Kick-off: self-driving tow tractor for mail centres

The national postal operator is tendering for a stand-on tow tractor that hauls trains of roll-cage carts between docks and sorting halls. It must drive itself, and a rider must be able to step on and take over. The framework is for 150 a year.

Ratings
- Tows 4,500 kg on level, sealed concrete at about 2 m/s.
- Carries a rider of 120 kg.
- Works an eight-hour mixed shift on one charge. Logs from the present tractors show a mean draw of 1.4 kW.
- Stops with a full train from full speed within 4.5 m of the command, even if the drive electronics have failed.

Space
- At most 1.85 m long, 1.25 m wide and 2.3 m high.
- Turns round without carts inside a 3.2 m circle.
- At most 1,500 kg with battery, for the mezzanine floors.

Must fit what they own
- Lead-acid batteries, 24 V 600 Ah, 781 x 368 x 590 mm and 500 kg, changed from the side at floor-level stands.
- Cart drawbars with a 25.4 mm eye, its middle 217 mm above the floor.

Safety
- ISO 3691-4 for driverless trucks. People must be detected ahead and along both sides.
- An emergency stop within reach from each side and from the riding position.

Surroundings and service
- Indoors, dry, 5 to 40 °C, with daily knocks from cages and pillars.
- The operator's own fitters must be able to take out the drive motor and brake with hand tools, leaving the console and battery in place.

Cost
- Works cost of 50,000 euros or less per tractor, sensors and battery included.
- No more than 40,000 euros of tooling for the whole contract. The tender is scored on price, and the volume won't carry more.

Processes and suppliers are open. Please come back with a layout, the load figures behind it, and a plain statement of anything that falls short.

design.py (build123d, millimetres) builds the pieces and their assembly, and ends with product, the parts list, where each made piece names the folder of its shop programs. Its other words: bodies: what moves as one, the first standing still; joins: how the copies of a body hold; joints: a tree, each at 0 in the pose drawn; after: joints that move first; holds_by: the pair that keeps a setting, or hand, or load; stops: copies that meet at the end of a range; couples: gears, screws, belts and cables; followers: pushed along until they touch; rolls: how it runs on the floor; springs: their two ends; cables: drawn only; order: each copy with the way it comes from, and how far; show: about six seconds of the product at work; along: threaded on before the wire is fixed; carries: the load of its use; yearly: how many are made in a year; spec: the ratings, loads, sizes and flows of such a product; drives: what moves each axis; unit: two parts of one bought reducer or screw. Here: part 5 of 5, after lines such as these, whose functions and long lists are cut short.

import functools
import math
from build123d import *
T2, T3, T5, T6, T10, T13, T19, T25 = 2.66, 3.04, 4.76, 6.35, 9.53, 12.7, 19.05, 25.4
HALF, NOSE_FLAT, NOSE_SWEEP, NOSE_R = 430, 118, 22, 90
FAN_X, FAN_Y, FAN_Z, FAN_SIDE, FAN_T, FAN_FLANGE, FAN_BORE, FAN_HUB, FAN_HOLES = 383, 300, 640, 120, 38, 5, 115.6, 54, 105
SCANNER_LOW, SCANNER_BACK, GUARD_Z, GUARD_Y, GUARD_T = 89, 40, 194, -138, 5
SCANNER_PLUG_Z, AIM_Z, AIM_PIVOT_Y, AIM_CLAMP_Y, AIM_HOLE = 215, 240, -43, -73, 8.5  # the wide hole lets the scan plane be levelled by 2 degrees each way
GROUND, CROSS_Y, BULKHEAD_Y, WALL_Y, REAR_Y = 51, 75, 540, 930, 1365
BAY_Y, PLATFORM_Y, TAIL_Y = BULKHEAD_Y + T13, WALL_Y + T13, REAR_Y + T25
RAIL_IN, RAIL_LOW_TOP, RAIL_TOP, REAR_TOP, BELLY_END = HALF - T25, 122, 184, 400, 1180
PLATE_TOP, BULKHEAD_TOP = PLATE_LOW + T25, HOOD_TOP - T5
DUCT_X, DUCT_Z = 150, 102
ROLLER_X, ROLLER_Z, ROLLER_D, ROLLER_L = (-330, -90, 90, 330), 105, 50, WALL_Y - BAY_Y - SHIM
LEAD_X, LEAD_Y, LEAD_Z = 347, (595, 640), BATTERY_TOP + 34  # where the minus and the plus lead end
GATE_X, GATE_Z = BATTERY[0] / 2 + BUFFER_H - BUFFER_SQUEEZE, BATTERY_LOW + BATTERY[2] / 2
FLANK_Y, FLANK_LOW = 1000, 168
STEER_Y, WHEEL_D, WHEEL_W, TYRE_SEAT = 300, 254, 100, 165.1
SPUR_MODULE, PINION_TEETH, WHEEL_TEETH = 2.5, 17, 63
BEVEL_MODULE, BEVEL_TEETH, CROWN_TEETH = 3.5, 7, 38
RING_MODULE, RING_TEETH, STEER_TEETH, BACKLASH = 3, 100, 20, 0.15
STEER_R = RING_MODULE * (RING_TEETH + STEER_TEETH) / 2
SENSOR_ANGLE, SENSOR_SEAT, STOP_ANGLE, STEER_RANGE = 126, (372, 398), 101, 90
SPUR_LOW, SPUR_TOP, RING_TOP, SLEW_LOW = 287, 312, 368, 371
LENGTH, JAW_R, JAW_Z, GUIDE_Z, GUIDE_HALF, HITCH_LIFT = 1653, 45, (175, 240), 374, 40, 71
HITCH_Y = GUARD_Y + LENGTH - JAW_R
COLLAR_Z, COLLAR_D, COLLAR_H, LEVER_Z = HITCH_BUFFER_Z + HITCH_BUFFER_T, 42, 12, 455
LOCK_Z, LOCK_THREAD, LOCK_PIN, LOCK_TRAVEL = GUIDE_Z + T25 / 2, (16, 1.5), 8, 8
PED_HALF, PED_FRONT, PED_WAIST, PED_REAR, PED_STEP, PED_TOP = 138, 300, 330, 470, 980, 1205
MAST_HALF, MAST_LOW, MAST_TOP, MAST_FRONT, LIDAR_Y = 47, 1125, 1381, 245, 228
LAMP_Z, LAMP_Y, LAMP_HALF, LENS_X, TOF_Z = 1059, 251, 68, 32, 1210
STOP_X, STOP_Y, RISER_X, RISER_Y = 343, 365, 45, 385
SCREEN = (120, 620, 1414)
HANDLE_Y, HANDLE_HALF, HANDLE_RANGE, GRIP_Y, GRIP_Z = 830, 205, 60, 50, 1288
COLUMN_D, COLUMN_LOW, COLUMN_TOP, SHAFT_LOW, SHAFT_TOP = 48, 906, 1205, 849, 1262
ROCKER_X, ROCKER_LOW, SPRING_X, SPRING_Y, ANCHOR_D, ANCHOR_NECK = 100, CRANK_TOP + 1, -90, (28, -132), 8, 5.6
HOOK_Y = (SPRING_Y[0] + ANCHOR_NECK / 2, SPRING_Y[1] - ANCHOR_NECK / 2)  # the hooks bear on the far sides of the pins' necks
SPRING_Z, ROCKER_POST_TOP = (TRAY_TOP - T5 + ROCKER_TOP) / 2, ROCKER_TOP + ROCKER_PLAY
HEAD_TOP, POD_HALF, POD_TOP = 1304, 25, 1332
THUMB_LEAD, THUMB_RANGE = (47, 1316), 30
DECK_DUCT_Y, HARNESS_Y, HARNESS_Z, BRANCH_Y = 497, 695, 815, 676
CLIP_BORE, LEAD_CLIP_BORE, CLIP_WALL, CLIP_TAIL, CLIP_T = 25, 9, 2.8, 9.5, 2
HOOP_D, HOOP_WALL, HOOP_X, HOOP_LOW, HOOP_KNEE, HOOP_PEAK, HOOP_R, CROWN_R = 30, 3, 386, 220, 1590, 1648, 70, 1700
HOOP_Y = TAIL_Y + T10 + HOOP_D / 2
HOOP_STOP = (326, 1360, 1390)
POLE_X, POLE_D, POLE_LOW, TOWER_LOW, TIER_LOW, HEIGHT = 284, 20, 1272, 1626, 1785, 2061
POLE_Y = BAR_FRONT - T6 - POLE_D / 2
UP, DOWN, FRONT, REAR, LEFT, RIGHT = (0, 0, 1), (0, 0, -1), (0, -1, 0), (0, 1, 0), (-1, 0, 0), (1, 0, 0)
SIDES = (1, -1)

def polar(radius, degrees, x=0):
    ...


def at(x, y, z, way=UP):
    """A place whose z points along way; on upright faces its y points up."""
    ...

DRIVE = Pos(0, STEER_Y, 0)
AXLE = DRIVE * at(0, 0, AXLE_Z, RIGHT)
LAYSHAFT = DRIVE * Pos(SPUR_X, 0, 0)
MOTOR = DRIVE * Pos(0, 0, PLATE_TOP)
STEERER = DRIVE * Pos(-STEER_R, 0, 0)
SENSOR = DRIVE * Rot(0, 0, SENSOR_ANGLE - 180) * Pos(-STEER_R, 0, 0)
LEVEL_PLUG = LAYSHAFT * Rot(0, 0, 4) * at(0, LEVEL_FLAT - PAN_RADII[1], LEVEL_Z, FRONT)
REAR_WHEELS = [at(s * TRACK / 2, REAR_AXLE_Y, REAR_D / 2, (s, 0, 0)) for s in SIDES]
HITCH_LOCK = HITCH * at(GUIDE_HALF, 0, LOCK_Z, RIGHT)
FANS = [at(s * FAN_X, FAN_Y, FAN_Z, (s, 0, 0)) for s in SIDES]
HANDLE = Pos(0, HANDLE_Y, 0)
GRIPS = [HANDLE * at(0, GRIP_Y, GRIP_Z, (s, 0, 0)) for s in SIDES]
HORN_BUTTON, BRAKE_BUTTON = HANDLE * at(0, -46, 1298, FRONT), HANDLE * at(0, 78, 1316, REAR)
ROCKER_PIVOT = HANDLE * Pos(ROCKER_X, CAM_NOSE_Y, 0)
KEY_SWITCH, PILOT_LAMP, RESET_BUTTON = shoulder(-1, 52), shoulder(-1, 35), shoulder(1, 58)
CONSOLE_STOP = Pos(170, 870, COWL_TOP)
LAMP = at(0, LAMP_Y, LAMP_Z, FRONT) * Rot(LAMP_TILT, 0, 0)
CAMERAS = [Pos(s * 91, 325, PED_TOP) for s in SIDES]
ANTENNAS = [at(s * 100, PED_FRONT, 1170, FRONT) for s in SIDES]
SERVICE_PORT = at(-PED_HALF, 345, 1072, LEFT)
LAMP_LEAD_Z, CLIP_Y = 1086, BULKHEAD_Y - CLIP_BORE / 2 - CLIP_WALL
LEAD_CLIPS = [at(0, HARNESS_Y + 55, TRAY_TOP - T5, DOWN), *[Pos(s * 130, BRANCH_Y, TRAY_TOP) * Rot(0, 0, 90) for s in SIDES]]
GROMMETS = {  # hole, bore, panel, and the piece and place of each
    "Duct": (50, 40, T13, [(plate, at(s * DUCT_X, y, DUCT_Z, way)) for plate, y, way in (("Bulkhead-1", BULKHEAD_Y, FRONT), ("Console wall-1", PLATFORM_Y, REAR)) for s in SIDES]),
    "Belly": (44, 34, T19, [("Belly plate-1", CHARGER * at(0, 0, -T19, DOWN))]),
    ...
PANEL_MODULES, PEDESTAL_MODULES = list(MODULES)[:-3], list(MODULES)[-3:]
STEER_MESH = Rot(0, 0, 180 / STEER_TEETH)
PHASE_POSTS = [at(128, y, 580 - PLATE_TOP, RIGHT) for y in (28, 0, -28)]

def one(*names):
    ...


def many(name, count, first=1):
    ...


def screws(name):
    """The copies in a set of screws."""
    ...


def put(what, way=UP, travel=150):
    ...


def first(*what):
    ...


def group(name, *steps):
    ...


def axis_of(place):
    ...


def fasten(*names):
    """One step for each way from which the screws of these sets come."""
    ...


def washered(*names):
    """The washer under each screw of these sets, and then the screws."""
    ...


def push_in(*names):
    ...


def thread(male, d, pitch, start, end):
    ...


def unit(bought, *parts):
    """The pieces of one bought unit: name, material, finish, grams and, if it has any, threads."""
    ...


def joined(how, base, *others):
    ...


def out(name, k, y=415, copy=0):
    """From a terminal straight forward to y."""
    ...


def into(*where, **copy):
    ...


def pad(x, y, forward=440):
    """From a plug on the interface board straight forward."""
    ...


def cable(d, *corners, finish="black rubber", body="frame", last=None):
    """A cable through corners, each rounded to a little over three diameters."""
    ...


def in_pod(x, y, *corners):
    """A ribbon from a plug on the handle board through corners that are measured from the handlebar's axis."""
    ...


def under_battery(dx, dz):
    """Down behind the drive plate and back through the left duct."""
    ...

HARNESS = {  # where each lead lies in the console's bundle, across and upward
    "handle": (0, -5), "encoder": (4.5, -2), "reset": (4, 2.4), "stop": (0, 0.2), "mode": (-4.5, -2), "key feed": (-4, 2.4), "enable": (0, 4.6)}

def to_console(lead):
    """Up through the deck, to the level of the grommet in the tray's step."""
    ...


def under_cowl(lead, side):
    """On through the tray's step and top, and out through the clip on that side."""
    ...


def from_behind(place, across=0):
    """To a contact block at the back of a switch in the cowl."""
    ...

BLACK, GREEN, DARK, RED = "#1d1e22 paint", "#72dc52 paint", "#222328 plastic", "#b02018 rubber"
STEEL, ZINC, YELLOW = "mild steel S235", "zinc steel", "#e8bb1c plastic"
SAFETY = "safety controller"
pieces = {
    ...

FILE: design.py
    **unit("pilot lamp for a 16 mm hole, red LED, 24 V 0.5 W", ("Pilot lamp", "brass and PC", "#e8a8a0 plastic", 14, [thread(True, 16, 1, 0, -12)])),
    **unit("emergency stop button 22 mm with yellow collar, twist release, 2 NC", ("Console stop", "PA6", YELLOW, 55, [thread(True, 22, 1, 0, -15)]), ("Console stop button", "PA6", "#c8202c plastic", 14)),
    **unit("lock-on handlebar grip with clamp ring, for a 20 bar", ("Grip", "rubber on a PA6 core", "black rubber", 60)),
    **unit("clamp-on thumb-wheel throttle, forward and reverse, spring return, two Hall sensors 3.3 V", ("Throttle housing", "PA6", "#8c8e90 plastic", 45), ("Thumb wheel", "PA6", "#8c8e90 plastic", 45)),
    **unit("LED signal tower 70, four tiers, 24 V 8 W, with pole clamp", ("Tower base", "PC", DARK, 260), ("Red tier", "PC", "#a01830 plastic", 80), ("Blue tier", "PC", "#1c3cb4 plastic", 80),
           ("White tier", "PC", "#e2dce4 plastic", 80), ("Amber tier", "PC", "#ffb070 plastic", 100)),
}

bodies = {
    "frame": one("Bulkhead"),
    "swivel": [*one("Gear case", "Gear pan", "Gear lid", "Case cover", "Drain plug", "Level plug", "Level ring", "Grease nipple", "Breather", "Wheel seal", "Pinion seal", "Lower bearing cup", "Upper bearing cup", "Bearing 6003 outer", "Bearing 6005 outer",
                    "Ring gear", "Slewing inner ring", "Drain ring", "Lower shim", "Upper shim", "Inner shim", "Outer shim", "Inner bearing cup", "Outer bearing cup"), *many("Case dowel", 6),
               *[copy for name in ("case cover", "pan", "lid", "lug", "ring to lid", "ring to bearing") for copy in screws(name)]],
    "drive wheel": [*one("Wheel shaft", "Crown wheel", "Crown key", "Flange key", "Wheel flange", "End washer", "Lock washer", "Wheel centre", "Drive tyre", "Inner bearing cone", "Outer bearing cone"), *screws("wheel"), *screws("shaft end")],
    "layshaft": one("Bevel pinion", "Spur key", "Spur wheel", "Grease shield", "Lower bearing cone", "Upper bearing cone"),
    "rotor": [*one("Traction rotor", "Rotor key", "Coupling spider", "Motor pinion", "Pinion key", "Bearing 6003 inner", "Bearing 6005 inner", "Brake disc", "Brake key", "Motor encoder hub"), *many("Coupling hub", 2)],
    "steering pinion": [*one("Steering motor shaft", "Steering key", "Steering pinion", "Pinion washer"), *screws("steering pinion")],
    "sensor pinion": [*one("Steering encoder shaft", "Sensor key", "Sensor pinion", "Sensor washer"), *screws("sensor pinion")],
    "right wheel": [*one("Rear hub", "Rear tyre"), *many("Bearing 6205 outer", 2)],
    "left wheel": ["Rear hub-2", "Rear tyre-2", *many("Bearing 6205 outer", 2, 3)],
    "handlebar": [*one("Handle shaft", "Centring crank", "Column shim", "Crank pin", "Handle encoder ring", "Handle yoke", "Grip bar", "Handle pod", "Horn button", "Brake button", "Handle board", "Shaft circlip"),
                  *many("Button nut", 2), *many("Grip", 2), *many("Throttle housing", 2),
                  *many("Bearing 6004 inner", 2), *many("Board spacer", 2, 5), *[copy for name in ("crank", "yoke", "grip bar", "pod", "handle board") for copy in screws(name)]],
    "hitch pin": one("Hitch pin", "Hitch collar", "Collar pin", "Release lever"),
    "hitch lock": one("Hitch lock plunger"),
    "rocker": one("Rocker", "Rocker nose", "Anchor pin"),
    "right throttle": ["Thumb wheel-1"],
    "left throttle": ["Thumb wheel-2"],
    "right fan": ["Fan rotor-1"],
    "left fan": ["Fan rotor-2"],
}

# All welds are MIG fillets, but for the door lip, which is spot welded.
joins = [
    *joined("weld", "Belly plate-1", *one("Bulkhead", "Console wall"), *many("Side rail", 2), *many("Wheel cheek", 2)),
    *joined("weld", "Bulkhead-1", *many("Side rail", 2), *many("Drive cheek", 2), *many("Skirt", 2)),
    *joined("weld", "Console wall-1", *many("Side rail", 2), "Floor bar-1"),
    *[[f"Scanner bow-{k}", f"Side rail-{k}", "weld"] for k in (1, 2)],
    *joined("weld", "Rear plate-1", *many("Side rail", 2), *many("Wheel cheek", 2)),
    *joined("weld", "Cross plate-1", *many("Drive cheek", 2), *one("Scanner cradle", "Scanner hood")),
    *joined("weld", "Scanner cradle-1", *many("Skirt", 2), *many("Cradle gusset", 2), *one("Scanner hood", "Bumper wing right", "Bumper wing left")),
    *joined("weld", "Scanner hood-1", "Door post-1"),
    *joined("weld", "Bumper top-1", *one("Skirt", "Bumper wing right", "Bumper end right")),
    *joined("weld", "Bumper top-2", "Skirt-2", *one("Bumper wing left", "Bumper end left")),
    *[[f"Skirt bead-{k}", f"Skirt-{k}", "weld"] for k in (1, 2)],
    *joined("weld", "Door left-1", "Door lip-1"),
    *joined("weld", "Coupler plate-1", *many("Coupler jaw", 2), "Pin guide-1"),
    *joined("weld", "Bridge plate-1", *one("Pedestal skin", "Pedestal side right", "Pedestal side left", "Plinth")),
    *joined("weld", "Pedestal skin-1", *one("Pedestal side right", "Pedestal side left", "Plinth lid"), *many("Mast cheek", 2)),
    *joined("weld", "Pedestal side right-1", "Cover strip-1"),
    *joined("weld", "Pedestal side left-1", "Cover strip-2"),
    *joined("weld", "Mast top-1", *many("Mast cheek", 2)),
    *joined("weld", "Mast plate-1", *many("Mast cheek", 2)),
    *joined("weld", "Deck-1", *many("Fan bracket", 2)),
    *joined("weld", "Plinth-1", "Plinth lid-1"),
    *joined("weld", "Console tray-1", "Plug bracket-1"),
    *joined("weld", "Column bracket-1", "Column-1"),
    *joined("weld", "Hoop-1", *one("Lower bar", "Middle bar", "Back panel", "Pole eye"), *many("Upright", 2), *many("Hoop stay", 2), *many("Hoop foot", 2)),
    *joined("weld", "Middle bar-1", *many("Upright", 2), *one("Stop bracket right", "Stop bracket left", "Pole strap")),
    *joined("weld", "Lower bar-1", "Pole strap-1"),
    *[join for k in (1, 2) for join in joined("weld", f"Upright-{k}", "Upper rod-1", f"Hoop stay-{k}")],
    *joined("press", "Gear case-1", "Wheel seal-1", *many("Case dowel", 2)),
    *joined("press", "Gear pan-1", *many("Case dowel", 2, 3)),
    *joined("press", "Gear lid-1", "Pinion seal-1", *many("Case dowel", 2, 5)),
    *[[f"Case dowel-{9 - k}", f"Drive cheek-{k}", "press"] for k in (1, 2)],
    *joined("press", "Deck-1", *many("Deck dowel", 2)),
    *joined("press", "Wheel shaft-1", *one("Wheel flange", "Crown wheel", "Inner bearing cone", "Outer bearing cone")),
    *joined("press", "Wheel centre-1", "Drive tyre-1"),
    *joined("press", "Bevel pinion-1", *one("Lower bearing cone", "Upper bearing cone")),
    *joined("press", "Motor pinion-1", *one("Bearing 6003 inner", "Bearing 6005 inner", "Coupling hub")),  # the hub slides on at 120 C, so the bearings take no force
    *joined("press", "Traction rotor-1", "Coupling hub-2"),  # 0.02 tight; it slides on at 120 C, so the motor's bearings take no force
    *joined("clamp", "Traction rotor-1", "Motor encoder hub-1"),  # by the encoder's own clamping ring
    *[join for k in (1, 2) for join in joined("press", f"Rear hub-{k}", f"Rear tyre-{k}", *many("Bearing 6205 outer", 2, 2 * k - 1))],
    *joined("press", "Hitch pin-1", *one("Collar pin", "Release lever")),
    *joined("press", "Column-1", *many("Bearing 6004 outer", 2)),
    *joined("press", "Centring crank-1", "Crank pin-1"),
    *joined("press", "Rocker-1", *one("Rocker nose", "Anchor pin")),
    *joined("press", "Console tray-1", "Anchor pin-2"),
    *joined("snap", "Handle shaft-1", "Shaft circlip-1"),
    *joined("press", "Pedestal skin-1", *many("Clinch nut", 4)),
    *joined("press", "Service panel-1", *many("Clinch nut", 2, 5)),
    *joined("press", "Pad plate-1", *many("Clinch nut", 4, 7)),
    *joined("press", "Hoop-1", *many("Hoop bush", 2)),
    *[[f"{name} grommet-{k + 1}", piece, "snap"] for name, (*_, seats) in GROMMETS.items() for k, (piece, _) in enumerate(seats)],
    *joined("clamp", "Grip bar-1", *many("Throttle housing", 2), *many("Grip", 2)),  # each slides on and has its own clamp screw
    *joined("clamp", "Tower pole-1", "Tower base-1"),  # by the base's own clamp screw
    # The oil stands up to the level plug. The shims are tried with the box dry; at the last closing these three bolted faces get anaerobic flange sealant
    *joined("glue", "Gear case-1", *one("Case cover", "Gear pan")),
    *joined("glue", "Gear lid-1", "Gear pan-1"),
    *[[f"Door rest-{k}", f"Skirt-{k}", "glue"] for k in (1, 2)],
    *joined("glue", "Handle shaft-1", "Handle encoder ring-1"),
    *joined("glue", "Floor plate-1", "Presence mat-1"),
    *joined("glue", "Pad plate-1", "Back pad-1"),
    *[["Battery-1", roller, "rests"] for roller in many("Battery roller", len(ROLLER_X))],
]


def rear_wheel_steps(k, outward, inward):
    bearing = lambda n: [f"Bearing 6205 outer-{n}", f"Bearing 6205 inner-{n}"]
    return [group(f"rear wheel {k}", first(f"Rear hub-{k}"), put(f"Rear tyre-{k}", outward), put(bearing(2 * k), inward), put(f"Inner spacer-{k}", outward), put(bearing(2 * k - 1), outward),
                  *[put(f"{name}-{n}", way) for n, way in ((2 * k - 1, outward), (2 * k, inward)) for name in ("Axle shim", "Outer spacer")]),
            put(f"@rear wheel {k}", UP, 250), put(f"Rear axle-{k}", outward, 200), put(f"Axle washer-{k}", inward, 40), put(f"Axle nut-{k}", inward, 40)]


def gate_steps(k, side):
    return [group(f"gate {k}", first(f"Battery gate-{k}"), put(many("Gate buffer", 2, 2 * k - 1), (-side, 0, 0))),
            {"put": [f"@gate {k}"], "turn": {"at": [side * (GATE_X + T10), BAY_Y, GATE_Z], "axis": UP, "angle": -side * 6}, "path": [[0, 15, 0], [side * 100, 0, 0]]}]


def stop_lid(k):
    return [f"Stop station lid-{k}", f"Stop button-{k}"]


def reverse(place):
    return [-v for v in axis_of(place)]


order = [
    first("Belly plate-1"), put("Bulkhead-1", FRONT), put("Console wall-1"), put("Floor bar-1", REAR), put("Side rail-1", RIGHT), put("Side rail-2", LEFT), put("Scanner bow-1", RIGHT), put("Scanner bow-2", LEFT), put(many("Wheel cheek", 2)), put("Rear plate-1", REAR),
    put(many("Drive cheek", 2), FRONT), put("Cross plate-1", FRONT), put("Scanner cradle-1", FRONT), put("Scanner hood-1", FRONT), put("Door post-1"),
    put("Skirt-1", RIGHT), put("Skirt-2", LEFT), put(many("Bumper top", 2), FRONT), put(one("Bumper wing right", "Bumper wing left"), FRONT), put("Bumper end right-1", RIGHT), put("Bumper end left-1", LEFT),
    put(many("Skirt bead", 2)), put(many("Cradle gusset", 2), FRONT),
    group("front scanner", first(*one("Front scanner", "Front scanner window", "Front scanner display", "Front scanner lens")), put("Scanner bracket-1", REAR), *fasten("front scanner")),
    put("@front scanner", FRONT, 220), put(many("Scanner shim", 2), FRONT), *washered("scanner pivot"), put(many("Scanner shim", 2, 3), FRONT), *washered("scanner clamp"),
    put("Scanner guard-1", FRONT), *fasten("guard"),
    put(many("Ballast", 2), UP, 400), put(many("Battery roller", len(ROLLER_X)), UP, 800), put(many("Roller shim", len(ROLLER_X)), UP, 800), put("Charging block-1", DOWN, 30), put("Antistatic strap-1", REAR),
    *push_in("Duct", "Belly", "Rail"), put(many("Cable clip", 4), FRONT), *fasten("ballast", "roller front", "charger", "strap", "cable clip"),
    {"put": screws("roller rear"), "path": [[0, 60, 0], [0, 0, 400]]},  # down behind the floor bar, then forward
    *rear_wheel_steps(1, RIGHT, LEFT), *rear_wheel_steps(2, LEFT, RIGHT),
    group("wheel shaft", first("Wheel shaft-1"), put("Crown key-1", REAR), put("Crown wheel-1", RIGHT), put("Outer bearing cone-1", RIGHT), put("Inner bearing cone-1", LEFT)),
    group("case cover", first("Case cover-1"), put("Outer shim-1", LEFT), put("Outer bearing cup-1", LEFT), put("Drain ring-1", RIGHT), put("Drain plug-1", RIGHT)),
    group("layshaft", first("Bevel pinion-1"), put("Lower bearing cone-1", DOWN), put("Spur key-1", RIGHT)),
    group("pinion", first("Motor pinion-1"), put(one("Bearing 6005 outer", "Bearing 6005 inner")), put(one("Bearing 6003 outer", "Bearing 6003 inner"), DOWN)),
    group("lid", first("Gear lid-1"), put(["Breather-1", *many("Case dowel", 2, 5)]), put("Grease nipple-1", FRONT), *fasten("lug")),
    group("wheel", first("Wheel centre-1"), put("Drive tyre-1", LEFT)),
    group("gearbox", first("Gear case-1"), put("Inner shim-1", RIGHT), put("Inner bearing cup-1", RIGHT), put("Lower shim-1"), put("Lower bearing cup-1"), put("@wheel shaft", RIGHT, 200), put("Wheel seal-1", LEFT),
          put("Flange key-1", REAR), put("Wheel flange-1", LEFT), put("End washer-1", LEFT), put("Lock washer-1", LEFT), *fasten("shaft end"),
          put("@case cover", RIGHT), *fasten("case cover"), put("@layshaft"), put(many("Case dowel", 2)), put("Gear pan-1"), *fasten("pan"),
          put("Spur wheel-1"), put("@pinion"), put("Grease shield-1"), put("Upper bearing cone-1"), put("Upper bearing cup-1"), put("Upper shim-1"), put(many("Case dowel", 2, 3)), put("@lid"), *fasten("lid"),
          put("Pinion seal-1"), put("Pinion key-1", RIGHT, 10), put("Coupling hub-1"), put("Level ring-1", axis_of(LEVEL_PLUG)), put("Level plug-1", axis_of(LEVEL_PLUG)), put("@wheel", LEFT), *fasten("wheel")),
    group("motor", first(*one("Traction motor", "Traction rotor")), put(one("Rotor key", "Brake key"), RIGHT), put("Coupling hub-2", DOWN), put("Brake disc-1"), put("Brake-1"), *fasten("brake"),
          put(one("Motor encoder", "Motor encoder hub")), *fasten("encoder")),
    group("drive unit", first("Drive plate-1"), put(many("Stop pin", 2), DOWN), *fasten("stop pin"), put(one("Slewing outer ring", "Slewing inner ring"), DOWN), *fasten("slewing"),
          put("Ring gear-1", DOWN), *fasten("ring to bearing"), put("@gearbox", DOWN), *fasten("ring to lid"), put("Coupling spider-1"), put("@motor", UP, 200), *fasten("motor"),
          put(one("Steering motor", "Steering motor shaft")), *fasten("steering motor"), put("Steering key-1", (*polar(1, 180 / STEER_TEETH), 0), 8), put("Steering pinion-1", DOWN), put("Pinion washer-1", DOWN),
          *fasten("steering pinion"), put(one("Steering encoder", "Steering encoder shaft")), *fasten("angle sensor"),
          put("Sensor key-1", tuple(Plane(SENSOR * STEER_MESH).x_dir), 8), put("Sensor pinion-1", DOWN), put("Sensor washer-1", DOWN), *fasten("sensor pinion")),
    put(many("Case dowel", 2, 7)), put("@drive unit", UP, 800), *fasten("drive plate"),
    group("power panel", first("Power panel-1"), put([*one("Traction inverter", "Steering inverter", "Safety controller", "Fuse holder", "Charge fuse", "Key relay", "Brake relay", "Fuse block", "Horn"), *many("Converter", 2), *many("Contactor", 3), *many("Board spacer", 4)], FRONT),
          put("Interface board-1", FRONT), *fasten(*PANEL_MODULES, "interface board")),
    group("deck", first("Deck-1"), put(many("Fan bracket", 2), DOWN), put(many("Deck dowel", 2)), *[put([f"Fan frame-{k}", f"Fan rotor-{k}"], way) for k, way in ((1, RIGHT), (2, LEFT))], *fasten("fan")),
    put("@power panel", UP, 400), *fasten("panel"), put("@deck"), *fasten("deck front", "deck rear"), *push_in("Deck"), put(many("Bridge spacer", 4)),
    group("lamp", first("Service panel-1"), put(many("Clinch nut", 2, 5), REAR), *push_in("Lamp"), put("Lamp bracket-1", FRONT), *fasten("lamp bracket"), put([*one("Blue lamp"), *many("Blue lens", 2)], FRONT), *fasten("lamp")),
    group("computer", first("Pedestal cover-1"), put(one("Computer", "Ethernet switch", "Inertial sensor"), FRONT), *fasten(*PEDESTAL_MODULES)),
    group("pedestal skin", first("Pedestal skin-1"), put(many("Clinch nut", 4), REAR, 200)),
    group("pedestal", first("Bridge plate-1"), put("@pedestal skin"), put("Pedestal side right-1", RIGHT), put("Pedestal side left-1", LEFT), put(many("Cover strip", 2), REAR), put("Plinth-1", FRONT), put("Plinth lid-1", FRONT),
          put(many("Mast cheek", 2), FRONT), put("Mast top-1"), put("Mast plate-1", FRONT), *push_in("Pedestal", "Mast"),
          put(many("Depth camera", 2)), put(many("Antenna", 2), FRONT), *fasten("camera", "antenna"), put("Service socket-1", LEFT), put("Panel nut-1", RIGHT, 30), *fasten("socket tether"),
          put(one("Lidar", "Lidar window"), DOWN), *fasten("lidar"), put("Lidar plug-1"), put("Range camera-1", FRONT), put(many("Camera shim", 4), FRONT), *fasten("tof"),
          put("@lamp", FRONT), *fasten("service panel", "panel top"),
          put("Screen arm-1"), *fasten("arm"), put("Touchscreen-1", REAR), *fasten("screen"), put(many("Stop station base", 2)), *fasten("nose stop"), put(stop_lid(1)), put(stop_lid(2)),
          put("@computer", REAR), *fasten("rear cover")),
    put("@pedestal"), *fasten("bridge"), put("Hood right-1", RIGHT, 450), put("Hood left-1", LEFT, 450), *washered("hood"),
    put("Floor plate-1"), *fasten("floor"), put("Presence mat-1"), put(many("Flank bracket", 2), UP, 220), *fasten("flank bracket"),
    *[put([f"Flank scanner{part}-{k}" for part in ("", " cradle", " window")]) for k in (1, 2)], *fasten("flank scanner"),
    group("cowl", first("Cowl-1"), put("Key switch-1", axis_of(KEY_SWITCH)), put("Panel nut-2", reverse(KEY_SWITCH), 50), put("Reset button-1", axis_of(RESET_BUTTON)), put("Panel nut-3", reverse(RESET_BUTTON), 50),
          put(one("Console stop", "Console stop button")), put("Panel nut-4", DOWN, 50), put("Pilot lamp-1", axis_of(PILOT_LAMP)), put("Button nut-3", reverse(PILOT_LAMP), 25)),
    group("pod", first("Handle pod-1"), put("Horn button-1", FRONT), put("Button nut-1", REAR, 30), put("Brake button-1", REAR), put("Button nut-2", FRONT, 30)),
    group("handle", first("Handle yoke-1"), *[put([f"Throttle housing-{k}", f"Thumb wheel-{k}"], REAR) for k in (1, 2)], put(many("Grip", 2), REAR), put("Grip bar-1", RIGHT, 430), *fasten("grip bar"),
          put(many("Board spacer", 2, 5)), put("Handle board-1"), *fasten("handle board"), put("@pod"), *fasten("pod")),
    group("handle shaft", first("Handle shaft-1"), put("Shaft circlip-1", DOWN, 25), put("Centring crank-1", UP, 420), *fasten("crank"), put("Crank pin-1", DOWN), put("Handle encoder ring-1", DOWN), put("Column shim-1", UP, 400)),
    group("column", first("Column bracket-1"), put("Column-1"), put(["Bearing 6004 outer-1", "Bearing 6004 inner-1"], DOWN), put(["Bearing 6004 outer-2", "Bearing 6004 inner-2"]), put("@handle shaft", DOWN, 400)),
    group("rocker", first("Rocker-1"), put(one("Rocker nose", "Anchor pin"), DOWN)),
    group("console", first("Console tray-1"), put(["Plug bracket-1", "Anchor pin-2", "Rocker post-1"]), *push_in("Tray"),
          put("Lead clip-1", DOWN), put(many("Lead clip", 2, 2)), *fasten("lead clip"), put("@column"), *fasten("column bracket"),
          put("Handle encoder reader-1", REAR), *fasten("reader"), {"put": ["@rocker"], "path": [[0, 0, 11], [0, 100, 0]]}, *washered("rocker post"), put("Centring spring-1", LEFT, 20), put("Battery plug-1", FRONT), *fasten("plug"),
          put("@cowl", UP, 450), *washered("cowl"), put("Column shroud-1", UP, 300), *fasten("shroud"), put("@handle"), *fasten("yoke")),
    put("@console", UP, 40), *fasten("tray front", "tray rear"), put("Harness guard-1"), *fasten("harness guard"),
    group("coupler", first("Coupler plate-1"), put(["Coupler jaw-1", "Pin guide-1"], REAR), put("Coupler jaw-2", REAR), put("Hitch buffer-1", REAR), put("Hitch collar-1", REAR), put("Hitch spring-1", REAR), put("Hitch pin-1", DOWN, 300),
          put(one("Collar pin", "Release lever"), RIGHT), put(one("Hitch lock", "Hitch lock plunger"), RIGHT)),
    put("@coupler", REAR), *fasten("coupler"),
    group("pad", first("Pad plate-1"), put(many("Clinch nut", 4, 7), FRONT), put("Back pad-1", FRONT)),
    group("hoop", first("Hoop-1"), put(one("Lower bar", "Middle bar"), DOWN, 1250), put(many("Upright", 2), FRONT), put(["Upper rod-1", *many("Hoop stay", 2)], FRONT),
          put([*many("Hoop foot", 2), *one("Back panel", "Stop bracket right", "Stop bracket left", "Pole strap", "Pole eye")], FRONT), put(many("Hoop bush", 2), DOWN, 30),
          put("@pad", FRONT), put("Sign plate-1", FRONT), put("Tower pole-1", UP, 400), put(many("Pole washer", 2), FRONT), *fasten("pad", "sign", "pole"),
          put(one("Tower base", "Red tier", "Blue tier", "White tier", "Amber tier")), put(many("Stop station base", 2, 3), FRONT), *fasten("hoop stop"), put(stop_lid(3), RIGHT), put(stop_lid(4), LEFT)),
    put("@hoop", UP, 250), *fasten("hoop"), put(many("Tail guard", 2), REAR), *fasten("tail guard"),
    put(many("Door rest", 2)), group("left door", first("Door left-1"), put("Door lip-1", REAR)), put("@left door", (-1, -1, 0)), put("Door right-1", (1, -1, 0)), put(many("Door washer", 2), FRONT), *fasten("door front", "door rear"),
    group("battery", first("Battery-1"), put("Battery fuse-1"), *fasten("battery fuse"), put("Battery lid-1"), *fasten("battery lid")),
    put("@battery", RIGHT, 900), *gate_steps(1, 1), *gate_steps(2, -1), *fasten("gate"),
]

# Rails
#   Battery, 24 V, 150 A with a full train at full speed and 350 A peak: 400 A fuse on the plus post, 350 A plug, 355 A fuse, two contactors in series, then the traction inverter (350 A),
#     in 70 mm2 cable and flexible busbar of 20 x 5. The same busbar feeds the fuse block and the charge fuse, so every thinner lead starts at a fuse of its own.
#   Steering drive, 24 V 40 A: from ahead of the contactors, through a 50 A fuse and the key relay.
#   Traction inverter's key input, 24 V 10 A: through the key relay's second pole. It keeps the logic alive, and precharges the capacitors before the contactors shut.
#   Charging contacts, 24 V 150 A, in 35 mm2: through the third contactor, which shuts only on the dock, and the 175 A fuse. They are dead on the move.
#   Brake coil, 24 V 1.25 A: from the traction inverter's brake output through the brake relay's two contacts in series. Either contact, or the inverter, applies the brake.
#   Key circuit, 24 V: from a 2 A fuse through the key switch's supply contact, which is shut in auto and manual, to the pilot lamp and both converters' enable inputs.
#   Converters: each behind a 15 A fuse ahead of the contactors. With the key off both are shut down, and the key relay drops.
#   Converter 1, 24 V 8 A: computer and Ethernet switch, each on its own lead. The computer's 24 V ports feed lidar, range camera and screen, its 5 V ports the depth cameras and the inertial sensor.
#   Converter 2, 24 V 8 A: safety controller with its scanners and encoders, both boards, the key relay's coil, and two fans, whose 185 m3/h carry off the nose's 700 W with a rise of 11 K.
# Drivers and inputs
#   Traction motor and its speed and winding sensors: traction inverter. Steering motor and its resolver: steering drive. Both take CAN and safe torque off from the safety controller.
#   Motor, steering and handle encoders, three scanners, five stop buttons, brake button, mat, key and reset: two-channel inputs of the safety controller.
#   Contactors and both coils of the brake relay: safe outputs of the safety controller, which reads their feedback contacts before each start.
#   Scanners, mat and brake button call a stop by the motor, and then the brake. A stop button, or a stop that is too slow, drops both contactors and the brake relay,
#     whatever the inverter does: 2.5 kN of brake and 1.1 kN of drag stop a full train from 2 m/s in 3.1 m.
#   The steering drive holds its torque until the wheel stands still.
#   Horn, blue lamp and tower: outputs of the interface board. Thumb wheels, two channels each, and horn button: handle board, on CAN.
cables = [
    *[cable(14, (357, 595, z), (x, 595, z), (x, y, LEAD_Z), (LEAD_X, y, LEAD_Z)) for x, y, z in zip((HALF - 12, HALF - 27), LEAD_Y, (875, 841))],  # battery minus and plus, within the body's width
    cable(14, (167, 595, 841), (97, 595, 841), (97, 498, 841), (97, 498, 720), (90, 498, 670), (90, 498, 627)),  # plug to fuse
    cable(14, (167, 595, 875), (114, 595, 875), (114, 500, 875), (114, 500, 735), (160, 400, 690), *into("traction inverter", 0, 400)),  # plug to minus post
    cable(5, *out("fuse holder", 1, 440), *into("contactor", 0, 440), finish=RED),  # busbars
    cable(5, *out("contactor", 1, 440), *into("contactor", 0, 440, copy=1), finish=RED),
    cable(5, *out("contactor", 1, 430, copy=1), *into("traction inverter", 1, 430), finish=RED),
    *[cable(14, *out("traction inverter", 2 + k, STEER_Y + post.position.Y), (MOTOR * post).position, finish="#e07020 rubber") for k, post in enumerate(PHASE_POSTS)],  # motor phases
    *[cable(11, (x, 740, GROUND - 4), (x, 740, DUCT_Z - 4), (x, CLIP_Y - 3, DUCT_Z - 4), (x, CLIP_Y - 3, 450), (x + 26, 400, 455), *end) for x, end in
      ((DUCT_X - 5.6, into("contactor", 0, 400, copy=2)), (DUCT_X + 5.6, into("traction inverter", 0, 400)))],  # charging contacts
    cable(5, *out("contactor", 1, 436, copy=2), *into("charge fuse", 0, 436), finish=RED),  # busbars to the charge fuse and the fuse block
    cable(5, *out("charge fuse", 1, 460), *into("fuse holder", 1, 460), finish=RED),
    cable(5, *out("charge fuse", 1, 450), *into("fuse block", 3, 450), finish=RED),
    cable(5, *out("traction inverter", 0, 412), *into("fuse block", 5, 412)),
    cable(10, *out("fuse block", 0, 430), *into("key relay", 4, 430)),  # from the fuse block, two cores each: steering drive, key input, converters
    cable(10, *out("key relay", 0, 430), *into("steering inverter", 2, 430)),
    cable(4, *out("fuse block", 4, 460), *into("key relay", 3, 460)),
    cable(4, *out("key relay", 1, 425), *into("traction inverter", 8, 425)),
    *[cable(6, *out("fuse block", 1 + k, 450), *into("converter", 1, 450, copy=k)) for k in (0, 1)],
    cable(9, *out("steering inverter", 1, 380), (-295, STEER_Y, 620), (-STEER_R - 35, STEER_Y, 620), finish="#e07020 rubber"),  # steering motor
    cable(5, *out("steering inverter", 3, 380), (-275, STEER_Y, 650), (-STEER_R - 35, STEER_Y, 650)),  # its resolver
    cable(5, *out("traction inverter", 7, 385), (100, 385, 560), (100, STEER_Y + 46, 560)),  # traction motor's speed and winding sensors
    cable(4, *out("converter", 0, 465, copy=1), *into("key relay", 2, 465)),
    *[cable(4, *out("converter", 0, 425, copy=1), (s * (FAN_X + 12), 425, FAN_Z), (s * (FAN_X + 12), FAN_Y + FAN_SIDE / 2, FAN_Z)) for s in SIDES],  # fans
    cable(5, *out("traction inverter", 5, 435), (227, 435, 598), *into("brake relay", 0, 420)),  # brake output to the brake relay
    cable(5, *out("brake relay", 1, 395), (170, 360, 690), (110, STEER_Y, 690), (64, STEER_Y, 690)),  # brake relay to the brake's coil
    cable(5, *out(SAFETY, 9, 402), *into("brake relay", 2, 402)),  # the brake relay's coils and feedback
    cable(6, *out("converter", 0, 410, copy=1), *into(SAFETY, 14, 410)),
    cable(6, *out("converter", 0, 455, copy=1), *pad(-42, 27, 455)[::-1]),
    cable(5, *out(SAFETY, 10), *into("steering inverter", 0)),  # CAN and safe torque off
    cable(5, *out(SAFETY, 11, 405), (0, 405, 530), *into("traction inverter", 6, 405)),
    cable(5, *out(SAFETY, 11, 420), *pad(-42, -27, 420)[::-1]),
    *[cable(4, *out(SAFETY, 9, 410), *into("contactor", 2, 410, copy=k)) for k in range(3)],  # contactor coils
    cable(5, *out(SAFETY, 4), (-150, 380, 732), (-90, STEER_Y, 732), (-29, STEER_Y, 732)),  # motor encoder
    cable(5, *out(SAFETY, 13, 400), (*tuple(SENSOR.position)[:2], 530), (*tuple(SENSOR.position)[:2], PLATE_TOP + 50)),  # steering encoder
    cable(6, *out(SAFETY, 5, 400), (-300, 170, 470), (-180, 96, 470), (-180, 96, 240), (-60, 120, SCANNER_PLUG_Z), (0, 120, SCANNER_PLUG_Z), (0, SCANNER_BACK, SCANNER_PLUG_Z)),  # front scanner
    *[cable(6, *out(SAFETY, 12), *under_battery(s * 5, -8), (s * 5 - DUCT_X, FLANK_Y + 90, 130), (s * 475, FLANK_Y + 90, 130), (s * 475, FLANK_Y, 130), (s * 475, FLANK_Y, FLANK_LOW)) for s in SIDES],  # flank scanners
    cable(5, *out(SAFETY, 6), *under_battery(0, 8), (-DUCT_X, 1040, DUCT_Z + 12), (-DUCT_X, 1040, RAIL_TOP + T6)),  # mat
    *[cable(5, *out(SAFETY, 7), *under_battery(s * 9, 1), (s * 226, 1200, 125), (s * 226, HOOP_Y, 125), (s * (HOOP_X + 3), HOOP_Y, 125), (s * (HOOP_X + 3), HOOP_Y, 1302), (s * (HOOP_X + 3), HOOP_STOP[1], 1302),
            (s * 338, HOOP_STOP[1], 1302), (s * 338, HOOP_STOP[1], HOOP_STOP[2] - 34)) for s in SIDES],  # stop buttons on the hoop
    *[cable(5, (s * STOP_X, STOP_Y + 34, 808), (s * STOP_X, 425, 808), (s * 220, RISER_Y + 12, 830), (s * 52, RISER_Y + 12, 830), (s * 52, RISER_Y + 12, 750 + 6 * s), *into(SAFETY, 3, RISER_Y + 12)) for s in SIDES],  # and on the nose
    cable(4, *pad(35, -27, 470), (DUCT_X, 470, 460), (DUCT_X, CLIP_Y + 8, 436), (DUCT_X, CLIP_Y + 8, DUCT_Z + 12), (DUCT_X, 990, DUCT_Z + 12), (236, 1200, 133), (236, HOOP_Y, 133), (HOOP_X - 3, HOOP_Y, 133), (HOOP_X - 3, HOOP_Y, 1302),
          (HOOP_X - 3, 1382, 1302), (312, POLE_Y, 1302), (312, POLE_Y, 1475), (POLE_X, POLE_Y, 1475), (POLE_X, POLE_Y, TOWER_LOW + 40)),  # tower
    cable(4, *pad(15, 27, 465), *into("horn", 0, 465)),
    cable(4, *pad(40, 27), (RISER_X, 420, 720), (RISER_X, RISER_Y - 10, 765), (RISER_X, RISER_Y - 10, 860), (0, 345, 1000), (0, 345, LAMP_LEAD_Z), (LAMP * Pos(0, 20, -22)).position),  # blue lamp
    cable(6, *out("converter", 0, 430), (-RISER_X - 6, RISER_Y - 8, 745), (-RISER_X - 6, RISER_Y - 8, 850), (-80, 360, 900), *into("computer", 6, 360)),  # computer supply
    cable(4, *out("converter", 0, 445), (-RISER_X, RISER_Y + 6, 738), (-RISER_X, RISER_Y + 6, 850), *into("switch", 2, 400)),  # Ethernet switch's supply
    cable(6, *out(SAFETY, 2, 405), (-RISER_X + 6, RISER_Y - 4, 760), (-RISER_X + 6, RISER_Y - 4, 850), *into("switch", 0, 385)),  # Ethernet
    cable(5, *out("switch", 1, 372), *into("computer", 8, 372)),
    cable(4, *out("inertial sensor", 0, 372), *into("computer", 11, 372)),
    cable(5, (SERVICE_PORT * Pos(0, 0, -22)).position, (-90, 345, 1072), *into("computer", 7, 345)),
    cable(5, (0, 280, TOF_Z - 20), (0, 280, 1158), (0, 335, 1158), *into("computer", 9, 350)),  # range camera
    cable(6, (-17, LIDAR_Y, 1408), (-42, LIDAR_Y, 1408), (-42, PED_WAIST, 1400), (-5, PED_WAIST, 1300), (-5, PED_WAIST, 1170), *into("computer", 2, 345)),  # lidar
    cable(6, (SCREEN[0], 635, SCREEN[2] - 63), (SCREEN[0], 635, 1328), (100, 560, 1328), (20, 380, 1350), (5, PED_WAIST, 1300), (5, PED_WAIST, 1170), *into("computer", 3, 345)),  # screen
    *[cable(4, place.position, (*tuple(place.position)[:2], 1180), *into("computer", k, 360)) for place, k in zip(CAMERAS, (5, 0))],
    *[cable(3, place.position, place.position + Vector(0, 18, 0), *into("computer", k, 350)) for place, k in zip(ANTENNAS, (4, 1))],
    cable(6, *out(SAFETY, 0), *to_console("handle"), (0, HARNESS_Y + 10, HARNESS_Z + HARNESS["handle"][1]), *[(LEAD_CLIPS[0] * Pos(0, s * 16, LEAD_CLIP_BORE / 2 + CLIP_WALL)).position for s in SIDES],
          (0, HANDLE_Y - 32, HARNESS_Z), (0, HANDLE_Y, HARNESS_Z), (0, HANDLE_Y, HEAD_TOP - 2), last="handlebar"),  # handle, clipped under the tray and twisting in the shaft
    in_pod(0, 0, (0, -16, POD_TOP - 8), (0, -16, HEAD_TOP + 3), (0, 0, HEAD_TOP + 3), (0, 0, HEAD_TOP - 2)),  # its cores, round the board's edge to their plug
    *[in_pod(s * 7.5, THUMB_LEAD[0], (s * (POD_HALF + 1), *THUMB_LEAD)) for s in SIDES],  # thumb wheels
    in_pod(10, 34.5, (0, -31, POD_TOP - 9), (0, -31, HORN_BUTTON.position.Z + 8)),  # horn button
    cable(1.2, *[HANDLE.position + corner for corner in ((0, 60, THUMB_LEAD[1]), (0, 56, THUMB_LEAD[1]), (0, 56, HEAD_TOP + 3), (0, 0, HEAD_TOP + 3), (0, 0, HEAD_TOP - 2))],
          finish="#8c8e90 rubber", body="handlebar"),  # brake button, on cores of its own past the board
    cable(4, *out(SAFETY, 1), *under_cowl("encoder", 1), (196, 906, 856), (0, 906, 856), (0, HANDLE_Y + 43, 856)),  # handle encoder
    cable(4, *out(SAFETY, 8), *under_cowl("reset", 1), *from_behind(RESET_BUTTON)),  # reset button
    cable(4, *out(SAFETY, 8), *under_cowl("mode", -1), *from_behind(KEY_SWITCH, -6)),  # the key's mode contacts
    cable(4, *out("fuse block", 6, 435), *under_cowl("key feed", -1), *from_behind(KEY_SWITCH, 6)),  # 2 A fuse and minus bar to the key's supply contact
    cable(4, *out("converter", 2, 435), *under_cowl("enable", -1), *from_behind(KEY_SWITCH)),  # from that contact to converter 1's enable input
    cable(4, *out("converter", 2, 460), *into("converter", 2, 460, copy=1)),  # and on to converter 2's
    cable(2, *[(place * Pos(0, 0, z)).position for place, z in ((KEY_SWITCH, -45), (KEY_SWITCH, -60), (PILOT_LAMP, -60), (PILOT_LAMP, -25))]),  # pilot lamp
    cable(4, *out(SAFETY, 3), *under_cowl("stop", 1), (199, 806, 885), *[(CONSOLE_STOP * Pos(0, 0, z)).position for z in (-75, -47)]),  # stop button on the console
]


def hinge(name, on, moves, place, **more):
    return {"name": name, "type": "hinge", "on": on, "moves": moves, "at": list(place.position), "axis": list(axis_of(place)), **more}


product = {
    "name": "Autonomous stand-on tow tractor",
    "yearly": 150,
    "pieces": pieces,
    "bodies": bodies,
    "joins": joins,

    "joints": [
        hinge("steering", "frame", "swivel", DRIVE * Pos(0, 0, SLEW_LOW), range=[-STEER_RANGE, STEER_RANGE]),
        hinge("drive wheel", "swivel", "drive wheel", AXLE),
        hinge("layshaft", "swivel", "layshaft", LAYSHAFT * Pos(0, 0, SPUR_LOW)),
        hinge("rotor", "swivel", "rotor", DRIVE * Pos(0, 0, SPUR_LOW)),  # it runs in the fixed motor on the same axis; its angle counts from the gearbox
        hinge("steering pinion", "frame", "steering pinion", STEERER * Pos(0, 0, PLATE_TOP)),
        hinge("sensor pinion", "frame", "sensor pinion", SENSOR * Pos(0, 0, PLATE_TOP)),
        *[hinge(name, "frame", name, at(*place.position, RIGHT)) for name, place in zip(("right wheel", "left wheel"), REAR_WHEELS)],
        hinge("handlebar", "frame", "handlebar", HANDLE * Pos(0, 0, COLUMN_TOP), range=[-HANDLE_RANGE, HANDLE_RANGE]),
        {"name": "hitch pin", "type": "slide", "on": "frame", "moves": "hitch pin", "at": [0, HITCH_Y, COLLAR_Z], "axis": UP, "range": [0, HITCH_LIFT], "after": {"hitch lock": LOCK_TRAVEL}},
        {"name": "hitch lock", "type": "slide", "on": "frame", "moves": "hitch lock", "at": list(HITCH_LOCK.position), "axis": RIGHT, "range": [0, LOCK_TRAVEL], "holds_by": one("Hitch lock", "Hitch lock plunger")},
        hinge("rocker", "frame", "rocker", ROCKER_PIVOT * Pos(0, 0, ROCKER_LOW), range=[-13, 0]),
        *[hinge(name, "handlebar", name, at(*place.position, RIGHT), range=[-THUMB_RANGE, THUMB_RANGE], holds_by="hand") for name, place in zip(("right throttle", "left throttle"), GRIPS)],
        *[hinge(name, "frame", name, place) for name, place in zip(("right fan", "left fan"), FANS)],
    ],
    "stops": [
        *[{"joint": "handlebar", "at": s * HANDLE_RANGE, "between": one("Crank pin", "Console tray")} for s in SIDES],
        {"joint": "hitch pin", "at": 0, "between": one("Hitch collar", "Hitch buffer")},
        {"joint": "hitch pin", "at": HITCH_LIFT, "between": one("Hitch pin", "Pin guide")},
    ],
    "followers": [{"joint": "rocker", "between": one("Rocker nose", "Centring crank"), "toward": 1}],
    "couples": [
        {"follows": "layshaft", "drive": "drive wheel", "ratio": -CROWN_TEETH / BEVEL_TEETH, "between": one("Bevel pinion", "Crown wheel"), "unit": True},
        {"follows": "rotor", "drive": "layshaft", "ratio": -WHEEL_TEETH / PINION_TEETH, "between": one("Motor pinion", "Spur wheel")},
        {"follows": "steering pinion", "drive": "steering", "ratio": -RING_TEETH / STEER_TEETH, "between": one("Steering pinion", "Ring gear")},
        {"follows": "sensor pinion", "drive": "steering", "ratio": -RING_TEETH / STEER_TEETH, "between": one("Sensor pinion", "Ring gear")},
    ],
    "drives": [
        # 9.55 N m (17 peak) x 20.1 x 0.94; 3000 rpm gives 2 m/s. On the level floors that it is rated for, tractor and full train ask 144 N m rolling and 291 N m at 0.2 m/s2.
        {"joint": "drive wheel", "by": one("Traction motor", "Traction rotor"), "rated": 180, "peak": 320, "speed": 900, "brake": True, "with": "steering"},
        # 0.95 N m (1.25 peak) x 40 x 5 x 0.8. Turning the tyre on the spot asks about 145 N m.
        {"joint": "steering", "by": one("Steering motor", "Steering motor shaft"), "rated": 150, "peak": 200, "speed": 90},
    ],
    "rolls": {"along": FRONT, "wheels": [["drive wheel", "Drive tyre-1"], ["right wheel", "Rear tyre-1"], ["left wheel", "Rear tyre-2"]], "driven_by": "drive wheel"},
    "springs": [
        {"copy": "Hitch spring-1", "from": ["hitch pin", [0, HITCH_Y, COLLAR_Z + COLLAR_H]], "to": ["frame", [0, HITCH_Y, GUIDE_Z]]},
        {"copy": "Centring spring-1", "from": ["rocker", [SPRING_X, HANDLE_Y + HOOK_Y[0], SPRING_Z]], "to": ["frame", [SPRING_X, HANDLE_Y + HOOK_Y[1], SPRING_Z]]},
    ],
    "cables": cables,
    "order": order,
    "carries": [{"on": ["Presence mat-1"], "newtons": 1200}, {"on": ["Hitch pin-1"], "newtons": 2270, "way": REAR}],  # the rider, and the starting pull of a 4,500 kg train
    "show": [
        {"move": {"hitch lock": LOCK_TRAVEL}, "seconds": 0.2},
        {"move": {"hitch pin": HITCH_LIFT}, "seconds": 0.5},
        {"move": {"hitch pin": 0}, "seconds": 0.3},
        {"move": {"hitch lock": 0}, "seconds": 0.2},
        {"light": True, "seconds": 0.3},
        {"move": {"right throttle": THUMB_RANGE, "left throttle": THUMB_RANGE}, "seconds": 0.2},
        {"move": {"drive wheel": 400}, "seconds": 1.8},
        {"move": {"steering": 70, "handlebar": 47, "right throttle": 0, "left throttle": 0}, "seconds": 0.9},
        {"move": {"steering": -70, "handlebar": -47}, "seconds": 1.7},
        {"move": {"steering": 0, "handlebar": 0}, "seconds": 0.9},
        {"move": {"drive wheel": 720}, "seconds": 1.4},
    ],
    "spec": {"grams": 1236000, "size": [None, LENGTH, HEIGHT], "volts": 24, "watts": 3300, "run_hours": 8,
             "loads": [{"on": "Hitch pin-1", "newtons": 2270, "way": REAR, "at": [0, HITCH_Y, (sum(JAW_Z) + T19) / 2]}, {"on": "Back pad-1", "newtons": 400, "way": REAR},
                       {"on": "Grip bar-1", "newtons": 500, "way": FRONT}, {"joint": "handlebar", "newton_metres": 60}, {"on": "Tower pole-1", "newtons": 200, "way": FRONT}]},
}
